Hi Lena, the state relief agency is about to tender for its depots, and I want us to bid with a self-propelled pallet wrapping robot: it drives itself round a standing load and winds it in stretch film. Their pallets stand wherever there is room, so fixed machines are out. Plan on 200 a year. Loads go from a half pallet (600 x 800 mm) up, as high as 1.8 m, and the film has to grip the pallet too (144 mm high). They buy standard rolls: 500 mm wide, 76 mm core, 250 mm across, 20 kg. Each metre off the roll should give at least three on the load, and a storeman must be able to change rolls without putting fingers in the works.

It should lap at 70 m/min on dry indoor concrete with falls up to 2%, and do 30 loads a shift on one charge from a 220 V socket. Their vans carry 24 V spares, so stay at 24 V, with 1 kW of motors in all. Keep it under 400 kg without film, for the tail-lifts. For moves between halls it must pass a 2 m high doorway; ten minutes with spanners is fine. People walk about in there: it has to stop within 0.6 m from full speed, and anything that comes down must stop before it hurts a foot. EN 415-6 applies.

Tenders go on price, so aim for a build cost of 5,500 euros. The agency also wants ten years of spares from ordinary dealers. We're a sheet-metal and welding shop with a few lathes; the press brake takes 2.5 m, and there's no money for press tools or casting patterns.

# The design

## What the loads ask of the machine

- **Film height.** A 500 mm web must reach below 144 mm and up to 1,800 mm, so the film unit needs at least 1.16 m of travel and must come down almost to the floor.
- **Push.** I plan on 325 kg plus a 20 kg roll. Rolling drag at 2% is 68 N, a 2% fall another 68 N and film pull up to 120 N: 256 N.
- **Lift.** Film carriage, trolley and full roll come to about 70 kg, or 690 N.
- **Smallest load.** The machine must turn tightly enough to round a 600 mm wide load without touching it.

## Choices that shape the layout

| Choice | Taken | Weighed against it | Why that loses |
|---|---|---|---|
| Following the load | Sprung feeler wheel that steers the front axle | Scanner and steering motor | More cost, and spares that no ordinary dealer keeps |
| Place of the film carriage | Behind the rear axle | On the load's side | Its 272 mm depth would leave 170 mm from flank to turning centre; a 600 mm square needs 424 |
| Traction | One motor on a differential | Two wheel motors | At full lock the wheels run on radii of 0.51 and 1.07 m, and two motors would need matched control |
| Battery | Two 12 V 100 Ah AGM blocks | Lithium | Dearer, and its low weight is no help here |
| Lift | Endless chain, self-locking worm | Strap and drum | The strap can't press down on anything, but needs a slack switch besides a fall catch |
| Mast | Folded 3 mm channel | Aluminium extrusion | Needs a die of its own |

The carriage and roll, about 64 kg, hang some 340 mm behind the rear axle: 22 kg m. The batteries, 60 kg at 313 mm ahead of it, give back 19 kg m. That is why they sit between the axles, 49 mm above the floor.

## Steering by touch

The wheelbase is 665 mm and the right lock 40 degrees, so the machine turns about a point 665 / tan 40 = 793 mm to its right. Its flank is 350 mm out, which leaves 443 mm; half the diagonal of a 600 mm square is 424. A half pallet only adds a straight.

A tension spring pulls the yoke towards the load. Straight ahead it gives about 460 N at 85 mm, or 39 N m, and the feeler, 287 mm ahead of the kingpin, presses with 136 N. The kingpin runs in two 30206 taper roller bearings. A polyurethane buffer catches the feeler arm's root at the right lock; the end of a slot in the deck stops the left.

The price of this layout is a dead centre at about 25 degrees right. Beyond it a side that lies along the machine pushes the steering on towards the lock; only a corner behind the feeler pushes it back. The controls therefore start a cycle only with the feeler on the load, and stop it if traction current stays high at the lock.

## What each axis has in hand

| Axis | Needs | Has |
|---|---|---|
| Drive, 500 W, 30:1 | 256 N running; 430 N while ramping at 0.5 m/s²; 285 and 495 N at 420 kg, the most that ballast, catch and winch may bring | 20 N m a wheel on 125 mm: 320 N; 800 N peak |
| Lift, 250 W, 80:1 | 690 N, plus friction in the guides | 33 N m on a 34.6 mm sprocket radius: 950 N |
| Stretch, 250 W, 10:1 | Depends on the film | 17 N m at the first roller: about 217 N of stretching force |

The 08B chain breaks at about 17.8 kN, 25 times its load, but a failed worm or shaft would drop the carriage too. The trolley must get an overspeed catch that grips the mast; its hold on the 3 mm walls has to be worked out. The trolley runs on four acetal rollers. The overhanging carriage puts about 165 N m on axles 239 mm apart, or 345 N a roller, which the mast's lips and two welded rails carry. At the mast's foot, 690 N at 270 mm, 120 N of film pull at 1.55 m and the ramp's inertia add up to about 450 N m at most; on 56 cm³ that is 8 MPa.

## Stretching film without threading the rollers

Two 64 mm rubber rollers are geared 84 to 24 teeth through an idler gear, so both turn the same way and one metre becomes 3.5. The film is laid straight behind them. Shutting a gate with two idlers pushes it into a W round both rollers. A fixed bar fills both narrow wedges where film runs in, 3 mm from roller and idler. From there the film is led by hand round a sprung dancer, which sets the motor's speed, and an exit idler. The roll's core wedges on a hub that drags on felt.

## People near it

A pan hangs 20 mm under the carriage, and any push on it lifts a safety switch. I estimate 5 mm to trip, 4 of delay and 1.5 of coast. This matters because the chain can press down. A safety controller cuts the current to the contactors, brake, drive enables and lift coils without the PLC. The bumper band is shipped loose; no cycle runs until its cord holds a switch shut.

## Making 200 a year

| Pieces | Material | Process and what it asks |
|---|---|---|
| Chassis, mast, trolley, carriage frame | S235 | Laser, brake, weld; the mast's 2.12 m fits our brake |
| Covers, control box | DC01 | Laser, brake, TIG weld; flat facets only |
| Electrical trays, shims | Galvanised DX51D | Laser, brake for the trays; no paint |
| Yoke top, kingpin, axles | S355 | Laser or lathe |
| Lift shaft, gears, hinge pins | C45 | Lathe; keyseats milled, gears hobbed and hardened outside |
| Idler pins, spindle, kingpin housing | 11SMnPb30 | Lathe |
| Top plate, bearing housings, idler tubes | 6061-T6 | Laser, lathe; light where it is lifted |
| Guide rollers, pads, hubs | Acetal | Lathe |
| Stretch rollers | NBR on S235 tube | Vulcanised outside |

Transaxle, wheels, gearmotors, chain, bearings and controls, but for the relay board, are catalogue parts.

## Cables

A conduit takes the leads from under the covers into the mast, where a duct keeps them off the chain. Three cables go on through an energy chain of 38 mm radius to the carriage.

## Putting it together, and getting back in

Weldments are coated first. Transaxle, steering and batteries go in, then the trays. The trolley runs into the mast from below before the mast's floor is screwed on. The mast stands in its foot on six bolts; shaft, reducer and chain follow, then carriage, control box, tiller, feeler and covers.

With the tiller on its lower stop, the bolts out and a hoist on its lug, the mast folds forward on a pin and two stays hold it level. Its floor then comes off and the trolley runs out for new rollers. The batteries lift out through a hatch under the hood.

## Check against the brief

| Target | Verdict |
|---|---|
| 1.8 m loads, film on the pallet | Web edges reach 2,077 and 107 mm. Height met; the grip on the pallet is to be tested, as film narrows when stretched |
| Half pallet | To be tested: at full lock the flank clears the corners by under 20 mm. The feeler's rim then reaches to 357 mm from the turning centre, inside the corners' 424, as it must to keep touch. It stands 662 mm right of the kingpin and 181 behind it, and a corner pushes it forward, 15 degrees outward: an arm of 662 cos 15 − 181 sin 15, or about 590 mm, that steers the machine away from the load |
| Standard roll | To be tested with the agency's own rolls: the spindle stands 136 mm out from the gear cover, so a 250 mm roll passes it by 11 mm as it is lowered on, and one of 270 mm still by 1. With the spindle 10 mm further in, a roll wound slightly oversize could catch |
| 3 m from 1 m | 3.5 by gearing; film slip to be tested, and whether 217 N stretches the agency's film that far; if not, the stretch drive's gearing must change, as the 1 kW leaves no room for a bigger motor |
| Roll change | Met at the rollers, where film is laid in with the gate open; missed round the dancer and the exit idler, where it is led by hand, through gaps of 25 mm and more, with the drives off. A threading hook must take the hand's place there; its shape has to be found by trial |
| 70 m/min | Met on the straights only: 100 r/min on 250 mm wheels is 79. It slows to 60 in corners and to 35 round the smallest loads. Will the agency accept that? |
| 30 loads a charge | At 1.4 min a load, 42 min at 54 A is 38 Ah of 100; to be tested |
| 24 V, 1 kW | Met: 500 + 250 + 250 W |
| Under 400 kg | To be weighed with ballast, catch and winch in: 325 kg as drawn leaves 75 for them |
| 2 m doorway | Height met: about 1.26 m folded. Missed on effort: besides spanners it takes a hoist. The ten minutes are to be timed once the winch is in. The tiller stays on and steers: on its lower stop its head is 602 mm high and passes under the folded mast at 719 and the lift motor at 693. A stop 20 degrees higher would leave the head at 846, in the mast. The price is that in other moves the storeman has to hold the tiller up. Under the mast the head stands about 0.1 m inside the mast's end; how well it steers from there is to be tested. A hand winch on the chassis must replace the hoist, with its line on the mast's lower end, as one to the head would run too low to hold it; its pull, and the push that starts the mast forward, are still to be calculated |
| Stop in 0.6 m | 960 N on 345 kg takes 0.31 m, or 0.37 on 420 kg, plus 0.05 m of delay and the brake's closing time; to be tested |
| Foot under the carriage | About 11 of 20 mm; to be tested |
| EN 415-6 | Not shown: to be gone through clause by clause when the catch and the other missing parts are drawn, then tested |
| 5,500 euros | Not costed; that has to be done before we bid, with the catch, ballast, winch and hook counted in. Served by touch steering, AGM batteries, the stock transaxle and no dies |
| Dealer spares | Catalogue types for drives, bearings, chain and bought controls, whose makers must still be asked whether they will supply them for ten years; missed for parts made to our own drawings, such as the relay board, the gears, the springs, the guide rollers and the stretch rollers. Will the agency take those from us? |

One weak spot stays open: the feeler's dead centre. Trials round real loads must show that the controls catch it every time, or the feeler's place on the yoke must change. Two more have to go: a lift that hangs on one chain and one worm without a catch, and a tail-heavy machine. With a full roll at the top I estimate that the front wheels lift at 1.8 m/s², so it ramps at 0.5 and reverses only with the carriage down. Should those controls fail, the drive's peak gives 2.1 and the brake in reverse 2.8, so the nose needs ballast, sized by weighing; it will make the steering heavier.

The model that follows doesn't have the catch, the ballast, the winch or the threading hook yet. It can't be released until they are in it.

design.py (build123d, millimetres) builds the pieces and their assembly, and ends with product, the parts list, where each made piece names the folder of its shop programs. Its other words: bodies: what moves as one, the first standing still; joins: how the copies of a body hold; joints: a tree, each at 0 in the pose drawn; stops: copies that meet at the end of a range; loops: pins that close a linkage; couples: gears, screws, belts and cables; rolls: how it runs on the floor; springs: their two ends; cables: drawn only; order: each copy with the way it comes from, and how far; show: about six seconds of the product at work; along: threaded on before the wire is fixed; carries: the load of its use; yearly: how many are made in a year; spec: the ratings, loads, sizes and flows of such a product; drives: what moves each axis; tools: tool points with their payload. Part 1 of 6:

FILE: design.py
"""Self-propelled pallet wrapping robot.

x runs to the rear, y to the robot's right; the origin is on the floor under the middle of the rear axle.
"""
import math

from build123d import *


X, Y, Z = Vector(1, 0, 0), Vector(0, 1, 0), Vector(0, 0, 1)
SIDES = (-1, 1)  # left, right
CUT = Mode.SUBTRACT
PITCH = {3: 0.5, 4: 0.7, 5: 0.8, 6: 1, 8: 1.25, 10: 1.5, 12: 1.75}  # ISO 261 coarse
TAP_DRILL = {3: 2.5, 4: 3.3, 5: 4.2, 6: 5, 8: 6.8, 10: 8.5}
CLEAR = {3: 3.4, 4: 4.5, 5: 5.5, 6: 6.6, 8: 9, 10: 11, 12: 13.5}  # ISO 273 medium
BEARING = {608: (8, 22, 7, 12.5), 6003: (17, 35, 10, 22.8), 6201: (12, 32, 10, 18.4), 6203: (17, 40, 12, 24.4), 6204: (20, 47, 14, 28.6)}  # ISO 15: bore, outside, width; inner ring
WELD_PLAY = 0.3  # a pin or spigot in its cut hole
END_PLAY, FRAME_PLAY = 0.4, 1  # between close cheeks; between the far walls of a welded or folded frame
SHIM = 1  # picked at assembly from 0.5 to 2
CLINCH = {3: (4.2, 6.3, 1.5), 4: (5.4, 7.9, 2), 5: (6.4, 8.7, 2), 6: (8.7, 11, 4)}  # self-clinching nuts: hole, body, height
LOCK_WASHER = {6: (10.8, 6.5, 1.8), 8: (13.5, 8.7, 2.5)}  # DIN 25201 wedge-lock pairs: outside, bore, thickness
K5, K6, N7, P7, PLASTIC_FIT = 0.007, 0.01, 0.015, 0.03, 0.08  # interference of a small and a large journal, of a seat for an outer ring, for a taper cup, and of acetal
DRAW = 0.5  # a shaft ends so far short of the hub that its end screw clamps

# Covers
HALF, REAR, NOSE, CORNER = 350, 128, -772, 120
SKIN, COVER_H, BAND_H = 2, 245, 55
BROW, BROW_CORNER = -596, 48
SEAM_TOP, SEAM_FOOT, SEAM = -86, -230, 4
WINDOW_X, WINDOW_HALF, WINDOW_LAP, WINDOW_T = (-524, -130), 248, 12, 6  # the pane lies on the hood, which bears it all round
VENTS, VENT_FOOT, VENT_H, VENT_PITCH, VENT_MARGIN = 4, 8, 21, 47, 16
HANDLE_X, HANDLE_PITCH, HANDLE_H = -108, 120, 40
HOSE_GAP = 35
TAB_W, TAB_H, TAB_T, TAB_SCREW_Z = 40, 38, 8, 22
SIDE_TAB_X, REAR_TAB_Y = -108, 230
HINGE_Y, HINGE_PITCH, HINGE_SCREW_Z = 133, 50, 19
HINGE_L, HINGE_R, HINGE_T = 70, 5, 3
HINGE_X, HINGE_SCREW_X = NOSE + SKIN + HINGE_R, 20
HOOD_OPEN = 70
STRUT_FOOT, STRUT_HEAD = (-310, 24), (-595, 75)  # gas spring, heights above the deck
STRUT_EYE, STRUT_BLOCK_T, STRUT_BLOCK_PITCH, SHOULDER_THREAD = 8, 12, 28, 7
STRUT_Y = HALF - SKIN - TAB_T - STRUT_EYE / 2

# Chassis
DECK_Z, DECK_T, DECK_NOSE = 265, 10, -758
DECK = DECK_Z + DECK_T
BAY_X, BAY_L, BAY_Z, BAY_T = -313, 344, 44, 5
BAY_FRONT, BAY_REAR, BAY_FLOOR = BAY_X - BAY_L / 2, BAY_X + BAY_L / 2, BAY_Z + BAY_T
FRAME_T, FRAME_W, FRAME_HOLE_Z = 4, 27, (32, 203)
HATCH_HALF = 190
OUTRIGGER = (150, 40, 4, 150)  # wide, high, wall, long
FENDER_X, FENDER_T, FENDER_W = -642, 4, 52
FENDER_TOP = {-1: 222, 1: 172}  # the right one is low, under the feeler arm
CLAMP_T, CLAMP_W, CLAMP_R, CLAMP_Y, CLAMP_INSET = 15, 40, 1, 324, 8
CLAMP_BOLT_Z = {-1: (79, 138, 197), 1: (79, 138)}
BUMPER_SWITCH, BUMPER_SWITCH_AT, BUMPER_SWITCH_PITCH, BUMPER_LEAD = (31, 62, 31), (-252, 138), 20, (-500, -160)  # EN 50047 case: wide, long, high; behind the left fender
AXLE_PLATE_Y, AXLE_PLATE_T, AXLE_PLATE_Z, AXLE_BOLT = 222, 8, 60, 42
AXLE_FLANGE, AXLE_FLANGE_T, AXLE_FLANGE_Y = 2 * AXLE_BOLT + 24, 14, AXLE_PLATE_Y - SHIM
REAR_PLATE_X, REAR_PLATE_T, REAR_PLATE_Z = 110, 6, 130
BATTERY = (330, 171, 215)  # 12 V 100 Ah AGM block
BATTERY_Y, POLE_X, POLE_Y, POLE_D, POLE_H, POLE_THREAD = BATTERY[1] / 2, 130, 45, 18, 8, 14  # M8 insert terminals
BATTERY_HANDLE_X, BATTERY_HANDLE = 55, (100, 20, 32)
KEEPER_L, KEEPER_W, KEEPER_H, KEEPER_T, KEEPER_PITCH, KEEPER_BOLT_Y = 196, 45, 22, 3, 150, 198
STRAP_W, STRAP_T, STRAP_BOLT_X, PAD_L, PAD_T = 50, 6, 187, 260, 15
PALM_D, PALM_T, BARREL_D, BARREL_Y, BOOT_H = 16, 2.5, 9, (12, 32), 20  # DIN 46235 lug for 16 mm2, and the room in its boot
BARREL_Z, LEAD_CLIP = POLE_H + BARREL_D / 2, (-545, 110)

# Drive
WHEEL_D, WHEEL_W, WHEEL_Y, TREAD, WHEEL_RIBS = 250, 60, 250, 11, 5
AXLE_Z = WHEEL_D / 2
WHEEL_HUB_L, SHAFT_D, AXLE_TUBE_D = 56, 25, 50
WHEEL_KEY, WHEEL_KEY_Z = (8, 7, 40, 4), 28  # DIN 6885: wide, high, long, depth in the shaft
DRIVE_MOTOR_AT = (-72, 60)  # from the axle
WASHER_T = 3

# Steering
KING_X, STEER, LOCK_LEFT, LOCK_RIGHT = -665, 6, 60, 40
KING_D, KING_COLLAR_D, KING_BORE, KING_THREAD, KING_THREAD_L = 30, 40, 12, 20, 32
TAPER = (30, 62, 17.25, 14)  # ISO 355 30206: bore, outside, width, cup
KING_Z, KING_L, KING_HOUSING_D, KING_FLANGE_D, KING_FLANGE_T, KING_PCD, CAP_T = 250, 80, 78, 118, 12, 98, 6
FRONT_D, FRONT_W, FRONT_Y, FRONT_AXLE_D = 200, 50, 95, 25
FRONT_Z = FRONT_D / 2
FRONT_SPACER, FEELER_SPACER = (25, 21), (22, 18)  # outside, bore
CHEEK_Y, CHEEK_T, YOKE_Z, YOKE_T, YOKE_NOSE, YOKE_TAIL = 20, 6, 205, 8, -191, 45
YOKE_TOP, NOSE_PLATE_H, BUMP_Z = YOKE_Z + YOKE_T, 48, 198
TIE_D, TIE_L, LOW_TIE = 12, 60, (-166, 74)
POST_D, POST_R, POST_PLAY, SPRING_Z = 22, 85, 1, 370  # left stop and spring post; the spring passes over the kingpin's housing
POST_ANGLE, SWING = (LOCK_RIGHT - LOCK_LEFT) / 2, (LOCK_LEFT + LOCK_RIGHT) / 2
SPRING_ANCHOR = (-632, -310)
STEER_SPRING = {"wire": 6, "outer": 60, "active_coils": 20, "free_length": 210}  # 15 N m at the right lock, 40 straight ahead and at the left lock
LOCK_BUFFER, LOCK_BUFFER_AT, LOCK_OVERRUN = (50, 25), (233, 196), 3  # it catches the feeler arm at the right lock; the post has 3 degrees more
LAP_SENSOR, CAM_Y = (KING_X - 14, -77), -72  # the yoke's left edge covers it by degrees, from 15 right to the lock; every peak is a corner of the load

# Tiller
PIVOT, PIVOT_D, PIVOT_PLAY, BOSS_D, BUSH_D, BUSH_L = (-212, 118), 12, 0.06, 18, 14, 15
TILLER, TILLER_WALL, TUBE_R = 30, 2, 4
TILLER_TAIL, TILLER_LEAD, TILLER_RISE, TILLER_R, TILLER_ARC, TILLER_END, TILLER_UP = 45, 42, 7, 628, 81, 20, 92.4
TILLER_DROP = 20  # on its lower stop its head passes under the folded mast
TILLER_STOP, LEAD_HOLE, LEAD_HOLE_D = 36, 30, 12
HEAD = (50, 110, 108, 15)  # deep, wide, high, corner
HEAD_WALL, HEAD_FLOOR_T, HEAD_CAP_T, HEAD_BUTTON_Y = 2, 3, 4, 26
GRIP_D, GRIP_WALL, GRIP_R, GRIP_TOP, GRIP_ARC, GRIP_OUT, GRIP_IN = 18, 2, 36, 60, 10, 166, 120
GRIP_VENT = (3, 15)  # diameter, from the weld

# Feeler
FEELER_AT, ARM_ANGLE = (-287, 623), -56  # on the yoke
ARM_W, ARM_H, ARM_WALL, ARM_Z, ARM_DROP, CRANK = 40, 30, 2, 257, 65, 33
ARM_TIP, ARM_START, ARM_KNEE, ARM_END, ARM_BOLTS = -28, 38, 152, 385, (315, 365)
ARM_ANKLE = ARM_KNEE + ARM_DROP / math.tan(math.radians(CRANK))
STUB, STUB_X, STUB_PLAY = (35, 25), (295, 470), 0.5
STEM_D, STEM_BORE, STEM_KNOB_Z, STEM_STUD = 22, 22.225, 362, 18  # the bore is reamed 7/8 inch
FEELER_D, FEELER_W, FEELER_RIM_D, FEELER_HUB_L, FEELER_Z, FEELER_SHOULDER = 290, 80, 150, 50, 135, 30
FEELER_LUGS, FEELER_GROOVES, GROOVE_W, GROOVE_DEPTH, TREAD_EDGE_D = 36, (-26, -9, 9, 26), 4, 4, 220

# Mast
MAST_X, MAST_HALF, MAST_H, MAST_T, LIP_Y = (-20, 120), 98, 2122, 3, 58  # heights from the deck
MAST_IN, FOOT_IN = MAST_HALF - MAST_T, MAST_HALF + SHIM
FOOT_T, FOOT_H, FOOT_R, FOOT_BOLT_X, FOOT_BOLT_Z = 5, 388, 80, 58, (55, 175, 295)
NUT_BAR = (20, 10, 300)
NUT_BAR_Z = FOOT_BOLT_Z[1] - NUT_BAR[2] / 2
# For shipping and doorways a hoist takes the mast by its sling lug, the six foot bolts come out, and it is lowered forward on the lugs' pin; its chain and its cables stay as they are
LUG_Y, LUG_T, LUG_Z, FOOT_LUG_Z, LUG_PIN, LUG_R = 24, 6, (396, 438), (343, 385), (-76, 388), 13
SLING_LUG, SLING_LUG_T, SLING_HOLE_D, SLING_LUG_AT = (38, 50), 8, 18, (104, 2090)  # long, high; on the right wall, it bears 250 N
FOLD, STAY_W, STAY_T, STAY_Z = 90, 30, 4, 200  # two stays lock it level, with the control box 67 over the hood, and bear 1.3 kN each; at work they lie on the rear plate
FLOOR_T, FLOOR_TAB_Y = 10, 72  # the mast's floor; with the mast folded it comes off, and the trolley runs out
FLOOR = DECK + FLOOR_T
HOSE_D, HOSE_BORE, HOSE_X, HOSE_Z, HOSE_R, HOSE_FOOT = 32, 27, -52, 452, 40, 170  # it enters the mast at 45 degrees
LIMIT_LEAD_HOLE, RISER_X, RISER_Z = (5, 1990), 6, (1620, 1880)  # two clips hold the mast head's cables outside the right wall
ANCHOR_SCREW, ANCHOR_PITCH, ANCHOR_T = (50, 1190), 20, 5
DUCT, DUCT_Z, DUCT_T = [(14, -MAST_IN), (14, 2), (MAST_X[0] + MAST_T + 0.9, 22)], (420, 1250), 1.5  # it walls the standing cables off from the chain and the trolley
CARRIER_W, CARRIER_H, CARRIER_R, CARRIER_X, CARRIER_SLACK = 27, 15, 38, 32.5, 20  # the energy chain to the carriage
CARRIER_END_L, CARRIER_END_T, CARRIER_SCREW_Z, CARRIER_Z, CARRIER_ARM_T = 40, 2, (10, 30), (1200, 690), 4  # its ends, on the mast and on the trolley
CARRIER_Y = (ANCHOR_T + CARRIER_H / 2 - MAST_IN, ANCHOR_T + CARRIER_H / 2 - MAST_IN + 2 * CARRIER_R)
SHROUD_Y, SHROUD_T, SHROUD_RIM = (-42, 47), 2, 20  # the chain guard
ROLLER_D, ROLLER_W, ROLLER_Y = 40, 16, 72
TRACK_X = MAST_X[1] - MAST_T - (ROLLER_D + FRAME_PLAY) / 2
RAIL, RAIL_Z = (6, 30), (FLOOR_T, 1875)  # each is welded against a 41 mm gauge bar that lies on the lip
LIFT_UP, LIFT_DOWN = 1300, 200
TROLLEY_X, TROLLEY_HALF, TROLLEY_Z, TROLLEY_H, TROLLEY_T, BACK_T = (52, 168), 55, 525, 287, 6, 10
TROLLEY_AXLE_D, TROLLEY_AXLE_Z, PAD_SEAT = 16, (24, 263), 10
PAD_SHIM = 2  # picked from 0.5 to 3.5 to suit the mast as welded, and again as the pads wear
TROLLEY_WINDOW, TROLLEY_WINDOW_SIZE, BACK_WINDOW = (144, 153), (20, 40), (96, 150)
LEAD_TUBE, LEAD_TUBE_X = (10, 20, 1.5), (70, 126)  # wide, high, wall; it takes the carriage's cables out through the mast's slot
BUFFER_D, BUFFER_X, STOP_T = 30, 90, 8
BUFFER_H, BUFFER_Y = TROLLEY_Z - LIFT_DOWN - FLOOR, TROLLEY_HALF - TROLLEY_T / 2
STOP_Z = TROLLEY_Z + TROLLEY_H + LIFT_UP + BUFFER_H
LIMIT_GAP, LIMIT_LEAD, LIMIT_TAB_X, LIMIT_TAB_T, LIMIT_CABLE_X = 1.5, 15, 32, 6, -4  # the trolley's front edge passes the switches, 15 before the buffers
LIMIT_Z = (TROLLEY_Z - LIFT_DOWN + LIMIT_LEAD, TROLLEY_Z + TROLLEY_H + LIFT_UP - LIMIT_LEAD)

# Lift drive: ISO 606 08B-1 chain
CHAIN_PITCH, CHAIN_H, CHAIN_W, CHAIN_LINKS, SPROCKET_TEETH = 12.7, 11.8, 17, 324, 17  # the width is that over the pins
CHAIN_R = CHAIN_PITCH / 2 / math.sin(math.pi / SPROCKET_TEETH)
CHAIN_X, CHAIN_Y, LIFT_Z = 40, 25, 2300
CHAIN_SPAN = (CHAIN_LINKS - SPROCKET_TEETH) * CHAIN_PITCH / 2
CHAIN_BACK = CHAIN_X + CHAIN_R + CHAIN_H / 2
BRIDGE_Z, BRIDGE_H, BRIDGE_T, CHAIN_CLAMP_T, CHAIN_PLAY = 100, 60, 6, 6, 1  # the play is on each side of the chain; its connecting link lies outside the clamp
CHAIN_CHEEK_W, CHAIN_CHEEK_T, COMB_L, COMB_T, COMB_H, COMB_GAP = 14, 12, 42, 6, 9.5, 8.7
CHAIN_SCREW = ((CHAIN_W + CHAIN_CHEEK_W) / 2 + CHAIN_PLAY, 18)
TENSIONER_W, TENSIONER_H, TENSIONER_T, TENSIONER_R, TENSIONER_FOOT, TENSIONER_BOLT, IDLER_HUB_L = 66, 102, 8, 12, 48, (20, 32), 30
TENSIONER_Y = CHAIN_Y - IDLER_HUB_L / 2
LIFT_SHAFT_D, LIFT_SHAFT_PLAY, GEAR_BORE = 25, 0.04, 18
SPROCKET_KEY, REDUCER_KEY = (8, 7, 25, 4), (6, 6, 40, 3.5)  # DIN 6885
# The shaft runs in two self-aligning flange bearings, which take up 2 degrees between the mast's walls; the reducer hangs on its end and leans on a torque arm
FLANGE_UNIT, FLANGE_PITCH, FLANGE_EAR_T, FLANGE_RING, COLLAR_D, COLLAR_SCREW_Z = (124, 70, 27), 99, 11, (2, 40), 38, 34  # long, wide, high; its inner ring from and to
HEAD_PLATE_T, HEAD_HOLE_D, BEARING_PLATE_BOLT = 10, 80, (32, 48)
REDUCER_Y, REDUCER_HALF, REDUCER_CENTRES, REDUCER_NECK = 195, 39, 40, 60  # size 040 worm reducer
REDUCER_FACE, REDUCER_FACE_D, REDUCER_SPIGOT, REDUCER_PCD, REDUCER_FEET = 36, 87, 60, 75, (30, 35)
TORQUE_ARM, TORQUE_ARM_ANGLE, TORQUE_ARM_T, TORQUE_BUSH, TORQUE_SPACER = 100, -60, 4, (30, 14), (20, 12)  # its bush: diameter, length; its spacer: outside, bore
LIFT_MOTOR, STRETCH_MOTOR, SHIELD_H = (92, 118, 44), (98, 155, 47), 24  # diameter, body, brush end
BRUSH_CAPS, BRUSH_CAP_D, BRUSH_CAP_T, LIFT_CAP, STRETCH_CAP = 6, 22, 5, (32, 50), (22, 30)  # round each brush end; wide, and the first one's angle

# Carriage
POST_X, POST_T, POST_H, POST_BOLT_Y, POST_BOLT_Z = (168, 206), 3, 626, 30, (560, 777)
BASE_Z, PLATE_T, TOP_Z = 250, 8, 836
BASE_TOP, PLATE_TOP = BASE_Z + PLATE_T, TOP_Z + PLATE_T
BASE_OUTLINE = [(208, -120, 10), (264, -308, 15), (408, -308, 15), (480, -115, 15), (480, 234, 10), (208, 234, 10)]
CASE_X, CASE_Y, CASE_Z, CASE_T, CASE_CORNER, CASE_SCREW_X = (208, 480), (-122, 236), (833, 878), 1.5, 20, (258, 433)
SHELF_X, SHELF_BOLTS = 233, [(221, -34), (221, 34)]
GUARD_T, GUARD_GAP, GUARD_PLAY, GUARD_RIM = 2, 20, 2, 26
HANGER_D, HANGER_HEAD, HANGERS = 12, (18, 6), [(188, -22), (350, 200), (462, -100), (226, 215)]
SWITCH_ARM, SWITCH_ARM_T, SWITCH_ARM_TURN = 24, 4, (90, -90)  # on the first two hangers, which stand crosswise: any push on the pan lifts one of them
MODULE, TEETH, BACKLASH, GEAR_FACE, GEAR_HUB, GEAR_HUB_D = 1.5, (58, 84, 24), 0.2, 16, 5, 30  # motor, first roller, second roller: 250% stretch; induction-hardened teeth, greased
IDLER_TEETH, IDLER_GEAR_LIP, STUB_D = 40, 3, 28  # between the rollers' gears, so that both turn one way
GEAR_Z, GEAR_KEY, KEY_RUN_OUT = PLATE_TOP + 1, (6, 6, 18, 3.5), 8  # DIN 6885
ROLL_1, ROLL_2 = (410, -5), (414, 99)
GEARMOTOR = (ROLL_1[0] - MODULE * (TEETH[0] + TEETH[1]) / 2, ROLL_1[1])
GEARBOX_W, GEARBOX_D, GEARBOX_H, GEARBOX_SQUARE, GEARBOX_FLANGE, GEARBOX_PCD, GEARBOX_SPIGOT = 90, 104, 136, 96, 14, 104, 40
HOUSING_D, HOUSING_H, HOUSING_PCD, HOUSING_SPIGOT = 78, 18, 63, (36, 4)
SLEEVE_D, SLEEVE_L, CORE_D, CORE_WALL, JOURNAL_NECK, JOURNAL_FLANGE, JOURNAL_PLUG = 64, 525, 50, 3, 4, 3, 24
CORE_BORE, CORE_FIT, JOURNAL_VENT = 45, 0.06, 6.5  # the journals are pressed into the bored core, and hold 200 N m
CORE_Z = BASE_TOP + HOUSING_H + JOURNAL_NECK + JOURNAL_FLANGE
CORE_L = TOP_Z - HOUSING_H - JOURNAL_NECK - JOURNAL_FLANGE - FRAME_PLAY - CORE_Z
TIE_ROD, TIE_ROD_D, THIN_ROD, THIN_ROD_D = (350, -80), 16, (347, 150), 12
IDLER_D, IDLER_WALL, MIDDLE_IDLER, GATE_IDLER = 28, 4, (388, 56), (402, -55)
# The film is laid behind both rollers. Shutting the gate pushes it into a W with the gate's two idlers: 140 degrees round the first roller, 150 round the second.
# From there it is led round the dancer and the exit idler, through gaps of 25 and more
EXIT_IDLER = (456, 218)
NIP_GAP, NIP_GUARD_W, NIP_GUARD_T, NIP_RELIEF, NIP_TENON = 3, 18, 10, (6, 26), (70, 82)  # a bar fills each wedge where the film runs in between an idler and a roller
NIP_SCREW_R = SLEEVE_D / 2 + NIP_GAP + (NIP_RELIEF[0] + NIP_GUARD_W) / 2
LEVER_T, PIN_COLLAR = 6, 6
LEVER_Z = (BASE_TOP + PIN_COLLAR, TOP_Z - PIN_COLLAR - LEVER_T - FRAME_PLAY)
IDLER_Z = (LEVER_Z[0] + LEVER_T + PIN_COLLAR, LEVER_Z[1] - PIN_COLLAR)
GATE_X, GATE_Y, GATE_T, GATE_OPEN = (438, 470), (-74, 118), 1.5, 60
GATE_PIVOT, GATE_BORE, GATE_TAIL, GATE_TAIL_ANGLE, LINER_X, FINGER_W = (455, 190), 8.1, 22, 150, 454, 16
LATCH_Y, LATCH, LATCH_FLANGE, LATCH_SCREW, LATCH_STROKE = -12, (14, 32, 80), (2, 56, 86), (22, 30), 8  # a flush slam latch in the gate's back: deep, wide, high
BOLT_X, BOLT_W, BOLT_PLAY, CATCH_X, CATCH_W, CATCH_T, CATCH_PITCH = (-12, -2), 16, 0.3, (451, 477), 46, 5, 32  # its bolt, from the gate's back; its keeper
DANCER, DANCER_D, DANCER_ARM, DANCER_TAIL, DANCER_TAIL_ANGLE, DANCER_REST, DANCER_SWING = (398, 220), 12, 50, 40, -40, -100, 30
DANCER_BUSH_D, PEG_D, DANCER_ANCHOR, DANCER_SPRING_Z = 16, 10, (235, 205), PLATE_TOP + 13
DANCER_SPRING = {"wire": 2.5, "outer": 18, "active_coils": 30, "free_length": 108}  # it answers to 40 to 120 N of film tension
DANCER_SENSOR, GATE_SENSOR, PLATE_LEADS = (412, 198), (461, 55), [(247, 62), (347, 165), (260, 175)]
EYE_AT, EYE_Z, EYE_AIM, EYE, EYE_PITCH = (226, 216), 804, 20, (11, 20, 32), 25.4
EYE_BRACKET_X, EYE_BRACKET_W, EYE_BRACKET_T = (-10, 12), 26, 2
CASE_STRIP, CASE_LANE, TRUNK_X = (224, 120), 140, 232  # under the gear cover each switch has terminals of its own, and its lead is tied down along a lane beside the gears
CASE_CLIPS = [((GATE_SENSOR[0], 100), 0), ((385, CASE_LANE), 90), ((300, CASE_LANE), 90), ((TRUNK_X, 0), 0)]  # place and turn
GATE_EARTH, EARTH_SLOT, PLATE_EARTH = (92, 725), (475, 147), (455, 165)  # a grey lead takes the film's static from the gate to the top plate
SPINDLE, SPINDLE_D, SPINDLE_H, HUB_D, HUB_FLANGE_D = (344, -258), 20, 336, 74, 88  # hubs for a 76 mm film core
HUB_LIFT, HUB_FLANGE_H, LOW_HUB_H, TOP_HUB_H, HUB_LIP, FILM_ROLL_D = 4, 24, 40, 28, 4, 250
HUB_WEDGE_D, HUB_SLIP, BRAKE_WASHER = 77, 0.1, (86, 60)  # the core wedges on the lower hub, which drags on a felt ring
BRAKE_SPRING = {"wire": 3, "outer": 34, "active_coils": 3, "free_length": 42}  # its 147 N and the roll's weight hold the film back with 35 to 45 N
CLIP_Z, CARRIAGE_INLET, SOCKET_H, LASH_Z, PLATE_GROMMET_D = (560, 742), (228, -80), (22, 14), 858, 10
MOTOR_BOX, MOTOR_BOX_Z, MOTOR_BOX_ANGLE = (24, 30, 34), 570, 215

# Control box
BOX_Z, BOX_H, BOX_T, BOX_FRONT, BOX_KNEE, BOX_SIDE = 1090, 430, 2, -152, 45, -50
BOX_SCREW_Y, BOX_SCREW_Z, BOX_FLANGE = (-40, 8), 24, 36
PANEL_W, PANEL_H, PANEL_T, PANEL_SCREW, PANEL_OPENING = 170, 424, 2, (75, 203), (66, 198)
METER_Z, METER, METER_CUT, METER_SCREW = 168, (50, 29), (30, 22), 20
SCREEN_Z, SCREEN, SCREEN_GLASS, SCREEN_CUT, SCREEN_SCREW = 90, (126, 96), (97, 54), (104, 74), (58, 43)
BUTTON_X, BUTTON_Z, BUTTON_PITCH, BUTTON_D, BUTTON_HOLE = 30, -3, 55, 22, 22.3  # IEC 60947-5-1
BEACON, BEACON_D, BEACON_PCD, BEACON_FOOT, BEACON_BASE, BEACON_DOME = (-90, 38), 97, 56, 8, 54, 98
BEACON_COLLAR, BEACON_FLUTES, BUZZER_D, BUZZER_ANGLE = 16, 24, 28, 135
BOX_INLET, BOX_INLET_D, BOX_STRIP = (-8, 1165), 32, (58, 1290)
BOX_OUTLET, BOX_OUTLET_D, KEY_SWITCH = (-62, 1160), 24, (-128, 1450)  # both are in the right wall

# Electrics. A module is (long, wide, high, terminals); it has an ear with a screw at each end
TRAY_X, POWER_TRAY_Y, LOGIC_TRAY_Y = (-575, -105), (-338, -198), (198, 316)  # one on each side of the battery hatch, which stays free
TRAY_T, TRAY_LIFT, TRAY_INSET, TRAY_RIM, TRAY_SPACER = 2, 30, 15, 15, (12, 8)
TRAY_TOP = DECK + TRAY_LIFT + TRAY_T
EAR, EAR_T = 7, 4
FUSE, CONTACTOR, TRACTION, SUPPLY, PLC, DRIVER = (70, 30, 35, 2), (60, 55, 70, 4), (130, 80, 40, 6), (90, 65, 32, 4), (110, 90, 75, 10), (80, 75, 42, 5)
STRIP, SMALL_STRIP, CHARGER, ISOLATOR, RESISTOR, SAFETY = (260, 34, 26, 12), (120, 22, 16, 14), (190, 110, 65, 3), (70, 60, 45, 2), (50, 20, 18, 2), (100, 60, 75, 14)
FUSE_AT, CONTACTORS_AT, RESISTOR_AT, STRIP_AT, SUPPLY_AT = (-490, -236), [(-390, -236), (-295, -236)], (-200, -236), (-405, -305), (-185, -298)
ISOLATOR_AT, PLC_AT, BOARD_AT, SAFETY_AT, SIGNAL_AT = (-520, 257), (-417, 257), (-309, 257), (-196, 280), (-200, 225)
TRACTION_AT, DRIVERS_AT = (-35, -240), [(62, -285), (62, -168)]  # on the deck, which cools them
LIFT_CONTACTOR, LIFT_CONTACTOR_AT = (85, 56, 60, 3), (-60, -100)
CHARGER_AT, EARTH_AT = (10, 270), (73, 180)
BOARD, BOARD_T, BOARD_SCREW, BOARD_LIFT = (70, 100), 1.6, (30, 45), 8
BOARD_PLUGS = {"supply": (-20, 42), "plc": (2, 42), "contactor": (-20, -42), "panel": (2, -42)}  # pin 1 of each
CABLE_HOLE, CABLE_HOLE_D, GROMMET_D = (-85, 162), 44, 16
SENSOR_D, LONG_SENSOR, SHORT_SENSOR, SENSE = 12, 70, 32, 2  # M12 x 1 inductive sensors and their gap, which their threads set


def polar(radius, angle, about=(0, 0)):
    return about[0] + radius * math.cos(math.radians(angle)), about[1] + radius * math.sin(math.radians(angle))


def circle_of(count, pcd, about=(0, 0), first=0):
    return [polar(pcd / 2, first + k * 360 / count, about) for k in range(count)]


def corners_of(dx, dy, about=(0, 0)):
    return [(about[0] + i * dx, about[1] + j * dy) for i in SIDES for j in SIDES]


def bearing_of(a, b):
    return math.degrees(math.atan2(b[1] - a[1], b[0] - a[0]))


def apex(a, b, from_a, from_b):
    """The point at those distances from a and from b, left of the way from a to b."""
    base = math.dist(a, b)
    return polar(from_a, bearing_of(a, b) + math.degrees(math.acos((from_a ** 2 + base ** 2 - from_b ** 2) / (2 * from_a * base))), a)


def meshing(at, teeth, mate_at, mate_teeth, mate_turn):
    """The angle at which a gear stands in its mate's teeth."""
    toward = bearing_of(mate_at, at)
    return (toward + 180 + (180 + (toward - mate_turn) * mate_teeth) / teeth) % (360 / teeth)


def ears_of(module, about, along=90):
    return circle_of(2, module[0] + 2 * EAR, about, along)


def terminal(module, k):
    long, wide, high, ways = module
    return wide / 2 - 11 if wide > 40 else 0, long * ((k + 0.5) / ways - 0.5), high - 3


def seat(point, up=Z, along=None):
    """A place whose z points up from the face that a piece bears on."""
    up = Vector(up)
    return Location(Plane(point, x_dir=along or (Y if abs(up.X) > 0.9 else X), z_dir=up))


def spot(place, *point):
    return (place * Location(point)).position


def way(place, direction):
    return spot(place, *direction) - place.position


def on_tiller(arc):
    """The tiller's centre line, so many degrees along its bow, from the pivot."""
    lead = polar(TILLER_LEAD, 180 - TILLER_RISE)
    x, z = polar(TILLER_R, 270 - TILLER_RISE - arc, polar(TILLER_R, 90 - TILLER_RISE, lead))
    return Vector(x, 0, z)


def strut_length(opened):
    arm = (STRUT_HEAD[0] - HINGE_X, STRUT_HEAD[1] - HINGE_R)
    return math.dist(STRUT_FOOT, polar(math.hypot(*arm), math.degrees(math.atan2(arm[1], arm[0])) + opened, (HINGE_X, HINGE_R)))


def stretched(spring, a, b, groove, z):
    """The two ends of a level tension spring whose loops lie in the grooves of two upright pins."""
    a, b = Vector(*a, z), Vector(*b, z)
    beyond = (b - a).normalized() * (groove + spring["wire"]) / 2
    return a - beyond, b + beyond


def between(ends):
    return seat(ends[0], ends[1] - ends[0], Z.cross(ends[1] - ends[0]))


# The frames that the groups are built in
ON_DECK = Location((0, 0, DECK))
YOKE = Location((KING_X, 0, 0), (0, 0, -STEER))
ARM = Location((*FEELER_AT, 0), (0, 0, ARM_ANGLE))
TILLER_AT = YOKE * Location((PIVOT[0], 0, PIVOT[1]), (0, -TILLER_DROP, 0))  # on its lower stop
HEAD_AT = Location(on_tiller(TILLER_ARC), (0, TILLER_RISE + TILLER_ARC - 90, 0))
GRIP_AT = spot(HEAD_AT, 0, 0, GRIP_TOP)
GRIP_DROP = GRIP_AT - on_tiller(TILLER_ARC - GRIP_ARC)
GRIP_PATH = [(HEAD[1] / 2, 0), (GRIP_OUT, 0), (GRIP_IN, -GRIP_DROP.length), (TILLER / 2, -GRIP_DROP.length)]
STOP_TIE = polar(TILLER / 2 + TIE_D / 2, 270 - TILLER_RISE + TILLER_DROP, polar(TILLER_STOP, 180 - TILLER_RISE + TILLER_DROP, PIVOT))  # under the tube, ahead of its pivot
FACE_ALONG = Vector(BOX_SIDE - BOX_FRONT, -MAST_HALF - BOX_KNEE, 0).normalized()
BOX_FACE = Plane(((BOX_SIDE + BOX_FRONT) / 2, (BOX_KNEE - MAST_HALF) / 2, BOX_H / 2), x_dir=FACE_ALONG, z_dir=FACE_ALONG.cross(Z))
PANEL = Location((0, 0, BOX_Z)) * Location(BOX_FACE) * Location((0, 0, PANEL_T))
BUTTONS = [[(s * BUTTON_X, BUTTON_Z - k * BUTTON_PITCH) for k in range(4)] for s in SIDES]
DANCER_AT = Location((*DANCER, 0), (0, 0, DANCER_REST))
DANCER_ROLLER, DANCER_PEG = polar(DANCER_ARM, DANCER_REST, DANCER), polar(DANCER_TAIL, DANCER_REST + DANCER_TAIL_ANGLE, DANCER)
GATE_PEG = polar(GATE_TAIL, GATE_TAIL_ANGLE, GATE_PIVOT)
IDLER_GEAR = apex(ROLL_1, ROLL_2, MODULE * (TEETH[1] + IDLER_TEETH) / 2, MODULE * (TEETH[2] + IDLER_TEETH) / 2)
HOSE_PATH = [(HOSE_X, 0, HOSE_FOOT), (HOSE_X, 0, HOSE_Z + HOSE_X - MAST_X[0]), (MAST_X[0] + HOSE_D, 0, HOSE_Z + HOSE_D)]
STEER_POST = polar(POST_R, POST_ANGLE - STEER, (KING_X, 0))
HOOK_D, PEG_HOOK_D = POST_D - 6, PEG_D - 2  # the grooves that the springs hook into
STEER_SPRING_ENDS = stretched(STEER_SPRING, STEER_POST, SPRING_ANCHOR, HOOK_D, SPRING_Z)
DANCER_SPRING_ENDS = stretched(DANCER_SPRING, DANCER_PEG, DANCER_ANCHOR, PEG_HOOK_D, DANCER_SPRING_Z)
POWER_TRAY_SCREWS, LOGIC_TRAY_SCREWS = ([(x - i * TRAY_INSET, y - j * TRAY_INSET) for x, i in zip(TRAY_X, SIDES) for y, j in zip(across_tray, SIDES)] for across_tray in (POWER_TRAY_Y, LOGIC_TRAY_Y))
TRAY_SCREWS = POWER_TRAY_SCREWS + LOGIC_TRAY_SCREWS
POWER_NUTS = [p for module, at in ((FUSE, FUSE_AT), (CONTACTOR, CONTACTORS_AT[0]), (CONTACTOR, CONTACTORS_AT[1]), (RESISTOR, RESISTOR_AT), (STRIP, STRIP_AT), (SUPPLY, SUPPLY_AT)) for p in ears_of(module, at, 0)]
LOGIC_NUTS = ears_of(ISOLATOR, ISOLATOR_AT) + ears_of(PLC, PLC_AT, 0) + ears_of(SAFETY, SAFETY_AT, 0)
SIGNAL_NUTS = ears_of(SMALL_STRIP, SIGNAL_AT, 0)
DRIVER_SCREWS = ears_of(TRACTION, TRACTION_AT) + [p for at in DRIVERS_AT for p in ears_of(DRIVER, at)] + ears_of(LIFT_CONTACTOR, LIFT_CONTACTOR_AT)
FLAP_SCREWS = [(s * HINGE_Y + k * HINGE_PITCH / 2, HINGE_SCREW_Z) for s in SIDES for k in SIDES]
HINGE_SCREWS = [(HINGE_X + HINGE_SCREW_X, y) for y, _ in FLAP_SCREWS]
KEEPER_BOLTS = corners_of(KEEPER_PITCH / 2, KEEPER_BOLT_Y)
LEAD_CLIPS = [(LEAD_CLIP[0], s * LEAD_CLIP[1]) for s in SIDES]
STRAP_SCREWS = circle_of(2, 2 * STRAP_BOLT_X, (BAY_X, 0))
STRUT_SCREWS = circle_of(2, STRUT_BLOCK_PITCH, (STRUT_FOOT[0], STRUT_Y - STRUT_EYE / 2 - STRUT_BLOCK_T / 2))
TENSIONER_BOLTS = [(CHAIN_X + s * TENSIONER_BOLT[0], TENSIONER_Y + TENSIONER_BOLT[1]) for s in SIDES]
CHAIN_SCREWS = corners_of(*CHAIN_SCREW, (CHAIN_Y, BRIDGE_Z + BRIDGE_H / 2))
BOX_SCREWS = [(y, BOX_Z + z) for z in (BOX_SCREW_Z, BOX_H - BOX_SCREW_Z) for y in BOX_SCREW_Y]
HOUSING_SCREWS = circle_of(4, HOUSING_PCD, first=45)
GEARBOX_SCREWS = circle_of(4, GEARBOX_PCD, first=45)
CATCH_SCREWS = circle_of(2, CATCH_PITCH, (sum(CATCH_X) / 2, LATCH_Y), 90)
LATCH_SCREWS = corners_of(*LATCH_SCREW, (0, -LATCH_FLANGE[2] / 2))
ANCHOR_SCREWS = circle_of(2, ANCHOR_PITCH, ANCHOR_SCREW)
CARRIER_SCREWS = [[(CARRIER_X, foot + z) for z in CARRIER_SCREW_Z] for foot in CARRIER_Z]
EYE_SCREWS = circle_of(2, EYE_PITCH, (-6, EYE_Z - TOP_Z), 90)
BUMPER_SCREWS = circle_of(2, BUMPER_SWITCH_PITCH, (0, BUMPER_SWITCH[1] / 2 - 8))
BUMPER_SWITCH_ON = seat((BAY_FRONT, *BUMPER_SWITCH_AT), -X, Z)
FLANGE_BOLTS = circle_of(2, FLANGE_PITCH, first=90)
REDUCER_BOLTS = circle_of(4, REDUCER_PCD, first=TORQUE_ARM_ANGLE + 45)
TORQUE_EYE = polar(TORQUE_ARM, TORQUE_ARM_ANGLE)
TORQUE_EYE_Y = REDUCER_Y - REDUCER_FACE - TORQUE_ARM_T / 2
# A stay joins the foot's top hole to the folded mast's lowest, where three foot washers space it
LOWEST_BOLT = (FOOT_BOLT_X, FOOT_BOLT_Z[0])
STAY_HOLES = circle_of(2, round(math.dist((FOOT_BOLT_X, FOOT_BOLT_Z[-1]), polar(math.dist(LUG_PIN, LOWEST_BOLT), bearing_of(LUG_PIN, LOWEST_BOLT) + FOLD, LUG_PIN))))
NIP_GUARDS = [Location((*roll, BASE_TOP), (0, 0, bearing_of(roll, idler) - math.degrees(math.asin((IDLER_D / 2 + NIP_GAP) / math.dist(roll, idler)))))
              for roll, idler in ((ROLL_1, GATE_IDLER), (ROLL_2, MIDDLE_IDLER))]
NIP_SCREWS = [tuple(spot(guard, NIP_SCREW_R, -NIP_GUARD_T / 2, 0))[:2] for guard in NIP_GUARDS]


# Features. Each adds to, or cuts from, the piece that is being built. Across the axis "y" a point is (x, z), across "x" it is (y, z).

def across(axis, span):
    return {"x": Plane.YZ.offset(min(span)), "y": Plane.XZ.offset(-max(span)), "z": Plane.XY.offset(min(span))}[axis]


def pad(corners, span, axis="z", mode=Mode.ADD):
    """Extrudes an outline; a corner's third number is its radius."""
    with BuildSketch(across(axis, span)) as sketch:
        Polygon(*[c[:2] for c in corners], align=None)
        for corner in (c for c in corners if len(c) > 2 and c[2]):
            fillet(sketch.vertices().sort_by_distance(corner[:2])[0], corner[2])
    extrude(sketch.sketch, abs(span[1] - span[0]), dir=across(axis, span).z_dir, mode=mode)


def block(u, v, span, axis="z", r=0, mode=Mode.ADD):
    pad([(u[0], v[0], r), (u[1], v[0], r), (u[1], v[1], r), (u[0], v[1], r)], span, axis, mode)


def both(size, about=0):
    return about - size / 2, about + size / 2


def boss(d, span, points=((0, 0),), axis="z", mode=Mode.ADD):
    with BuildSketch(across(axis, span)) as sketch:
        with Locations(*points):
            Circle(d / 2)
    extrude(sketch.sketch, abs(span[1] - span[0]), mode=mode)


def holes(d, span, points=((0, 0),), axis="z"):
    boss(d, span, points, axis, CUT)


def slot(width, a, b, span, axis="z", mode=CUT):
    with BuildSketch(across(axis, span)) as sketch:
        SlotCenterPoint(((a[0] + b[0]) / 2, (a[1] + b[1]) / 2), b, width)
    extrude(sketch.sketch, abs(span[1] - span[0]), mode=mode)


def arc_slot(width, about, radius, start, end, span, mode=CUT):
    with BuildSketch(across("z", span)) as sketch:
        SlotArc(Edge.make_three_point_arc(*(polar(radius, a, about) for a in (start, (start + end) / 2, end))), width)
    extrude(sketch.sketch, abs(span[1] - span[0]), dir=Z, mode=mode)


def stop_slot(pin, about, radius, start, end, span):
    """A curved slot whose ends stop a pin at the two angles."""
    short = math.degrees(POST_PLAY / radius)
    arc_slot(pin + 2 * POST_PLAY, about, radius, start + short, end - short, span)


def hexagon(flats, span):
    pad(circle_of(6, flats / math.cos(math.pi / 6)), span)


def turned(profile, place=Location(), mode=Mode.ADD):
    """Revolves (diameter, z) corners about z; a corner's third number is its chamfer."""
    with BuildSketch(Plane.XZ) as sketch:
        Polygon(*[(c[0] / 2, c[1]) for c in profile], align=None)
        for corner in (c for c in profile if len(c) > 2):
            chamfer(sketch.vertices().sort_by_distance((corner[0] / 2, corner[1]))[0], corner[2])
    revolve(place * sketch.sketch, Axis(place.position, way(place, Z)), mode=mode)


def tapped(d, depth, point, up):
    """A blind thread, with the tap drill three pitches deeper."""
    core, drilled = TAP_DRILL[d], depth + 3 * PITCH[d]
    turned([(0, 0), (d, 0), (d, -depth), (core, -depth), (core, -drilled), (0, -drilled - 0.3 * core)], seat(point, up), CUT)


def keyseat(key, shaft, z, run_out=0):
    """A DIN 6885 seat on a shaft's +x side, with the key's middle at z."""
    width, _, length, depth = key
    slot(width, (0, z - (length - width) / 2), (0, z + (length - width) / 2 + run_out), (shaft / 2 - depth, shaft), "x")


def keyway(key, bore, span):
    block((0, keyway_top(key, bore)), both(key[0]), span, mode=CUT)


def keyway_top(key, bore):
    return bore / 2 + key[1] - key[3] + 0.3


def box_tube(w, h, wall, r, span, axis="z"):
    block(both(w), both(h), span, axis, r)
    block(both(w - 2 * wall), both(h - 2 * wall), span, axis, r - wall, CUT)


def folded(panels, t, inward, beside=(), relief=0):
    """Sheet of thickness t, bent at an inside radius of t. A panel is the corners of its outer face, with a radius as a fourth number;
    it is folded from the first panel that shares an edge with it. Other shared edges, also with the panels beside, are open corners for a weld."""
    rings = [list(p) for p in (*panels, *beside)]
    edges = lambda ring: [(Vector(a[:3]), Vector(b[:3])) for a, b in zip(ring, ring[1:] + ring[:1])]
    normal = lambda ring: sum((a.cross(b) for a, b in edges(ring)), Vector()).normalized()
    if normal(rings[0]).dot(Vector(inward)) > 0:
        rings[0].reverse()
    for k in range(1, len(rings)):
        if any(e in edges(ring) for ring in rings[:k] for e in edges(rings[k])):
            rings[k].reverse()
    mates = [[next((j for j, other in enumerate(rings) if (b, a) in edges(other)), None) for a, b in edges(ring)] for ring in rings]
    parent = {k: min(j for j in mates[k] if j is not None) for k in range(1, len(panels))}
    flats, solids = [], []
    for k, ring in enumerate(rings[:len(panels)]):
        n, backs = normal(ring), []
        for (a, b), j in zip(edges(ring), mates[k]):
            if j is None:
                backs.append(0)
                continue
            half = math.tan(math.radians(n.get_angle(normal(rings[j])) / 2))
            backs.append(2 * t * half if parent.get(j) == k or parent.get(k) == j else t * half + 0.1)
        ways = [(b - a).normalized() for a, b in edges(ring)]
        flats.append([Vector(c[:3]) + (ways[i] * backs[i - 1] - ways[i - 1] * backs[i]) / n.dot(ways[i - 1].cross(ways[i])) for i, c in enumerate(ring)])
        face = Face(Wire.make_polygon(flats[k]))
        for corner, point in zip(ring, flats[k]):
            if len(corner) > 3:
                face = face.fillet_2d(corner[3], [face.vertices().sort_by_distance(point)[0]])
        solids.append(Solid.extrude(face, -n * t))
    for k, j in parent.items():
        (a, b), (c, d) = ((flats[m][i], flats[m][(i + 1) % len(flats[m])]) for m, i in ((j, mates[j].index(k)), (k, mates[k].index(j))))
        n, along = normal(rings[j]), (b - a).normalized()
        a, b = a + along * (max(0, (d - a).dot(along)) + relief), b + along * (min(0, (c - b).dot(along)) - relief)
        solids.append(Solid.revolve(Face(Wire.make_polygon([a, b, b - n * t, a - n * t])), n.get_angle(normal(rings[k])), Axis(a - n * 2 * t, along)))
    add(solids[0].fuse(*solids[1:]))


def folded_section(points, span, t, axis="z"):
    """A folded length of one section; the points run anticlockwise round its outside."""
    lift = {"x": lambda p, s: (s, *p), "y": lambda p, s: (p[0], s, p[1]), "z": lambda p, s: (*p, s)}[axis]
    (u0, v0), (u1, v1) = points[:2]
    folded([[lift(a, span[0]), lift(b, span[0]), lift(b, span[1]), lift(a, span[1])] for a, b in zip(points, points[1:])], t, lift((v0 - v1, u1 - u0), 0))


def panel_holes(d, points, plane, depth):
    with BuildSketch(plane) as sketch:
        with Locations(*points):
            Circle(d / 2)
    extrude(sketch.sketch, -depth, mode=CUT)


# Chassis

def make_deck():
    through = (-DECK_T, 0)
    side = [(REAR, HALF), (NOSE + CORNER, HALF), (DECK_NOSE, HALF - CORNER + DECK_NOSE - NOSE)]
    with BuildPart() as deck:
        pad(side + [(x, -y) for x, y in reversed(side)], through)
        block(both(BAY_L - 2 * BAY_T, BAY_X), both(2 * HATCH_HALF), through, r=6, mode=CUT)  # the batteries go in here
        holes(KING_HOUSING_D + WELD_PLAY, through, [(KING_X, 0)])
        stop_slot(POST_D, (KING_X, 0), POST_R, -SWING - LOCK_OVERRUN, SWING, through)
        holes(POST_D + WELD_PLAY, through, [SPRING_ANCHOR])
        holes(CABLE_HOLE_D, through, [CABLE_HOLE])
        holes(GROMMET_D, through, [BUMPER_LEAD])
        holes(SENSOR_D, through, [LAP_SENSOR])
        holes(8, through, circle_of(4, KING_PCD, (KING_X, 0), 45))
        holes(CLEAR[6], through, STRUT_SCREWS)
        holes(6, through, TRAY_SCREWS + STRAP_SCREWS)
        holes(CLEAR[5], through, HINGE_SCREWS)
        holes(5, through, [EARTH_AT])
        holes(4, through, ears_of(CHARGER, CHARGER_AT, 0) + DRIVER_SCREWS + LEAD_CLIPS)
    return deck.part

def make_bay_tub():
    height = DECK_Z - BAY_Z
    with BuildPart() as tub:
        folded_section([(-BAY_L / 2, height), (-BAY_L / 2, 0), (BAY_L / 2, 0), (BAY_L / 2, height)], both(2 * (HALF - FRAME_T)), BAY_T, "y")
        holes(5, (0, BAY_T), KEEPER_BOLTS)
        holes(8, (-BAY_L / 2, BAY_T - BAY_L / 2), [(LOCK_BUFFER_AT[0], LOCK_BUFFER_AT[1] - BAY_Z)], "x")
        holes(4, (-BAY_L / 2, BAY_T - BAY_L / 2), [(BUMPER_SWITCH_AT[0] + y, BUMPER_SWITCH_AT[1] + z - BAY_Z) for z, y in BUMPER_SCREWS], "x")
    return tub.part


def make_bay_frame():
    height, out, inner = DECK_Z - BAY_Z, BAY_L / 2, BAY_L / 2 - FRAME_W
    with BuildPart() as frame:
        pad([(-out, height), (-out, 0), (out, 0, 2 * BAY_T), (out, height), (inner, height), (inner, FRAME_W, 2), (-inner, FRAME_W, 2), (-inner, height)], both(FRAME_T), "y")
        holes(CLEAR[5], both(FRAME_T), [(s * (out - FRAME_W / 2), z) for s in SIDES for z in FRAME_HOLE_Z], "y")
    return frame.part


def make_outrigger():
    wide, high, wall, long = OUTRIGGER
    with BuildPart() as tube:
        box_tube(wide, high, wall, 2 * wall, (0, long), "y")
    return tube.part


def make_fender(side):
    long, high, inner = BAY_FRONT - FENDER_X, FENDER_TOP[side] - BAY_Z, -side * FENDER_W
    with BuildPart() as fender:
        folded([[(0, 0, 0), (long, 0, 0), (long, 0, high), (0, 0, high)],
                [(0, 0, high), (long, 0, high), (long, inner, high), (0, inner, high)],
                [(0, 0, 0), (0, 0, high), (0, inner, high), (0, inner, 0, 4)]], FENDER_T, -side * Y)
        holes(CLINCH[6][0], (0, FENDER_T), [(side * (CLAMP_Y - HALF), z - BAY_Z) for z in CLAMP_BOLT_Z[side]], "x")
    return fender.part


def make_left_fender():
    return make_fender(-1)


def make_right_fender():
    return make_fender(1)


def clamp_span(side):
    return CLAMP_INSET / 2, FENDER_TOP[side] - BAY_Z - CLAMP_INSET


def make_bumper_clamp(side):
    """Takes the end of the bumper band, which is shipped loose."""
    with BuildPart() as clamp:
        block(both(CLAMP_T), both(CLAMP_W), clamp_span(side), r=CLAMP_R)
        holes(CLEAR[6], both(CLAMP_T), [(0, z - BAY_Z) for z in CLAMP_BOLT_Z[side]], "x")
        if side < 0:
            tapped(6, 14, (0, CLAMP_W / 4, clamp_span(side)[1]), Z)
    return clamp.part


def make_left_bumper_clamp():
    return make_bumper_clamp(-1)


def make_right_bumper_clamp():
    return make_bumper_clamp(1)


def make_axle_plate():
    top, foot, mouth = DECK_Z - AXLE_Z, AXLE_PLATE_Z - AXLE_Z, AXLE_TUBE_D + 1
    with BuildPart() as plate:
        pad([(BAY_REAR, top), (BAY_REAR, foot), (AXLE_BOLT + 20, foot, 10), (REAR_PLATE_X, REAR_PLATE_Z - AXLE_Z - 10), (REAR_PLATE_X, top)], both(AXLE_PLATE_T), "y")
        slot(mouth, (0, 0), (0, 2 * foot), both(AXLE_PLATE_T), "y")
        holes(CLEAR[10], both(AXLE_PLATE_T), corners_of(AXLE_BOLT, AXLE_BOLT), "y")
    return plate.part


def make_axle_shim():  # slides up round the axle tube
    with BuildPart() as shim:
        block(both(AXLE_FLANGE), both(AXLE_FLANGE), both(SHIM), "y", 10)
        slot(AXLE_TUBE_D + 1, (0, 0), (0, AXLE_FLANGE), both(SHIM), "y")
        holes(CLEAR[10], both(SHIM), corners_of(AXLE_BOLT, AXLE_BOLT), "y")
    return shim.part


def make_rear_plate():
    with BuildPart() as plate:
        block(both(2 * (AXLE_PLATE_Y + AXLE_PLATE_T)), (REAR_PLATE_Z - DECK_Z, 0), (0, REAR_PLATE_T), "x")
        holes(CLEAR[10], (0, REAR_PLATE_T), [(y, STAY_Z - DECK_Z) for y, _ in STAY_HOLES], "x")
    return plate.part


def make_cover_tab():
    with BuildPart() as tab:
        pad([(-TAB_W / 2, -TAB_SCREW_Z), (TAB_W / 2, -TAB_SCREW_Z), (TAB_W / 2, TAB_H - TAB_SCREW_Z, 8), (-TAB_W / 2, TAB_H - TAB_SCREW_Z, 8)], (-TAB_T, 0))
        holes(6, (-TAB_T, 0))
    return tab.part


def make_spring_pin(d, hook, length, hook_z, wire):
    with BuildPart() as pin:
        turned([(0, 0), (d, 0, 0.5), (d, length, 1), (0, length)])
        turned([(hook, hook_z - wire / 2), (d + 1, hook_z - wire / 2), (d + 1, hook_z + wire / 2), (hook, hook_z + wire / 2)], mode=CUT)
    return pin.part


def make_spring_anchor():
    return make_spring_pin(POST_D, HOOK_D, SPRING_Z + 12 - DECK_Z, SPRING_Z - DECK_Z, STEER_SPRING["wire"] + 1)


def make_battery_keeper():
    with BuildPart() as keeper:
        folded_section([(0, KEEPER_H), (0, 0), (KEEPER_W, 0)], both(KEEPER_L), KEEPER_T, "x")
        y = KEEPER_BOLT_Y - BATTERY_Y - BATTERY[1] / 2
        for s in SIDES:
            slot(CLEAR[5], (s * KEEPER_PITCH / 2, y - 5), (s * KEEPER_PITCH / 2, y + 5), (0, KEEPER_T))
    return keeper.part


def make_battery_strap():
    with BuildPart() as strap:
        block(both(2 * STRAP_BOLT_X + 24), both(STRAP_W), (0, STRAP_T), r=5)
        holes(CLEAR[6], (0, STRAP_T), circle_of(2, 2 * STRAP_BOLT_X))
    return strap.part


def make_battery_pad():  # the strap squeezes it from 15 to 11
    with BuildPart() as foam:
        block(both(PAD_L), both(STRAP_W), (-PAD_T, 0), r=3)
    return foam.part


def make_washer(outside, bore, thick):
    with BuildPart() as washer:
        boss(outside, (0, thick))
        holes(bore, (0, thick))
    return washer.part


def make_wheel_washer():
    return make_washer(32, CLEAR[8], WASHER_T)


def make_end_washer():
    return make_washer(25, CLEAR[6], WASHER_T)


# Steering

def make_kingpin_housing():
    cup, width = TAPER[1] - P7, TAPER[2]
    flange, waist = DECK - KING_Z, TAPER[1] - 8
    with BuildPart() as housing:
        turned([(cup, 0, 0.5), (KING_HOUSING_D, 0, 1), (KING_HOUSING_D, flange), (KING_FLANGE_D, flange, 0.5), (KING_FLANGE_D, flange + KING_FLANGE_T, 1), (KING_HOUSING_D, flange + KING_FLANGE_T),
                (KING_HOUSING_D, KING_L, 1), (cup, KING_L, 0.5), (cup, KING_L - width), (waist, KING_L - width), (waist, width), (cup, width)])
        holes(CLEAR[8], (flange, flange + KING_FLANGE_T), circle_of(4, KING_PCD, first=45))
    return housing.part


def make_kingpin():  # hollow for the tiller's cable, M20 x 1.5 at the top
    foot, collar, top = -YOKE_T - 6, KING_Z - YOKE_TOP, KING_Z + KING_L - 1 - YOKE_TOP
    relief, end = KING_THREAD - 2.4, top + KING_THREAD_L
    with BuildPart() as pin:
        turned([(KING_BORE, foot, 1), (KING_D, foot, 1), (KING_D, 0), (KING_COLLAR_D, 0), (KING_COLLAR_D, collar, 0.5), (KING_D, collar), (KING_D, top, 1),
                (relief, top), (relief, top + 4), (KING_THREAD, top + 4), (KING_THREAD, end, 1.2), (KING_BORE, end, 1)])
    return pin.part


def make_dust_cap():
    with BuildPart() as cap:
        turned([(KING_THREAD + 0.5, 0), (KING_COLLAR_D, 0), (KING_COLLAR_D, 1), (KING_HOUSING_D, 1), (KING_HOUSING_D, CAP_T, 1), (KING_THREAD + 0.5, CAP_T)])
    return cap.part


def make_yoke_cheek():
    lug, low = PIVOT[0] - 44, LOW_TIE[1] - 14
    tail = POST_R + POST_D / 2  # it braces the steering post
    with BuildPart() as cheek:
        pad([(tail, YOKE_Z - 15, 5), (tail, YOKE_Z), (YOKE_NOSE, YOKE_Z), (YOKE_NOSE, PIVOT[1] + 26, 3), (lug, PIVOT[1] + 22, 8), (lug, PIVOT[1] - 42, 8), (YOKE_NOSE - 6, PIVOT[1] - 42, 6),
             (LOW_TIE[0], low - 4, 14), (LOW_TIE[0] + 22, low + 20, 6), (-40, low + 20), (0, FRONT_Z - 32, 25), (YOKE_TAIL, FRONT_Z - 10, 15)], both(CHEEK_T), "y")
        holes(FRONT_AXLE_D + WELD_PLAY, both(CHEEK_T), [(0, FRONT_Z)], "y")
        holes(TIE_D + WELD_PLAY, both(CHEEK_T), [LOW_TIE, STOP_TIE], "y")
        holes(PIVOT_D, both(CHEEK_T), [PIVOT], "y")
    return cheek.part


def make_yoke_top():
    half, post, rear = CHEEK_Y + CHEEK_T, polar(POST_R, POST_ANGLE), STUB[0] / 2 - STUB_PLAY
    wing = [tuple(spot(ARM, x, y, 0))[:2] for x, y in ((ARM_END + 6, -ARM_W / 2), (ARM_END + 6, rear), (STUB_X[1] + 6, rear))]
    cam = [(YOKE_TAIL + 20, CAM_Y, 15), (-10, CAM_Y, 20), (-YOKE_TAIL - 10, -half, 40)]  # for the lap sensor
    with BuildPart() as plate:
        pad([(YOKE_NOSE, -half), (YOKE_NOSE, half), (*wing[0], 4), (*wing[1], 4), (*wing[2], 20), (YOKE_TAIL, 2 * half, 40), (post[0] + 22, half + 6, 10), (post[0] + 22, post[1] - 22, 15), *cam], (0, YOKE_T))
        holes(KING_D + WELD_PLAY, (0, YOKE_T))
        holes(POST_D + WELD_PLAY, (0, YOKE_T), [post])
    return plate.part


def make_nose_plate():
    with BuildPart() as plate:
        block(both(2 * (CHEEK_Y + CHEEK_T)), (-NOSE_PLATE_H, 0), (-CHEEK_T, 0), "x", 2)
        holes(6, (-CHEEK_T, 0), [(0, BUMP_Z - YOKE_TOP)], "x")
    return plate.part


def make_bar(d, length, bore=0):
    with BuildPart() as bar:
        boss(d, (0, length))
        if bore:
            holes(bore, (0, length))
    return bar.part


def make_cross_tie():
    return make_bar(TIE_D, TIE_L)


def make_steering_post():
    return make_spring_pin(POST_D, HOOK_D, SPRING_Z + 12 - YOKE_Z, SPRING_Z - YOKE_Z, STEER_SPRING["wire"] + 1)
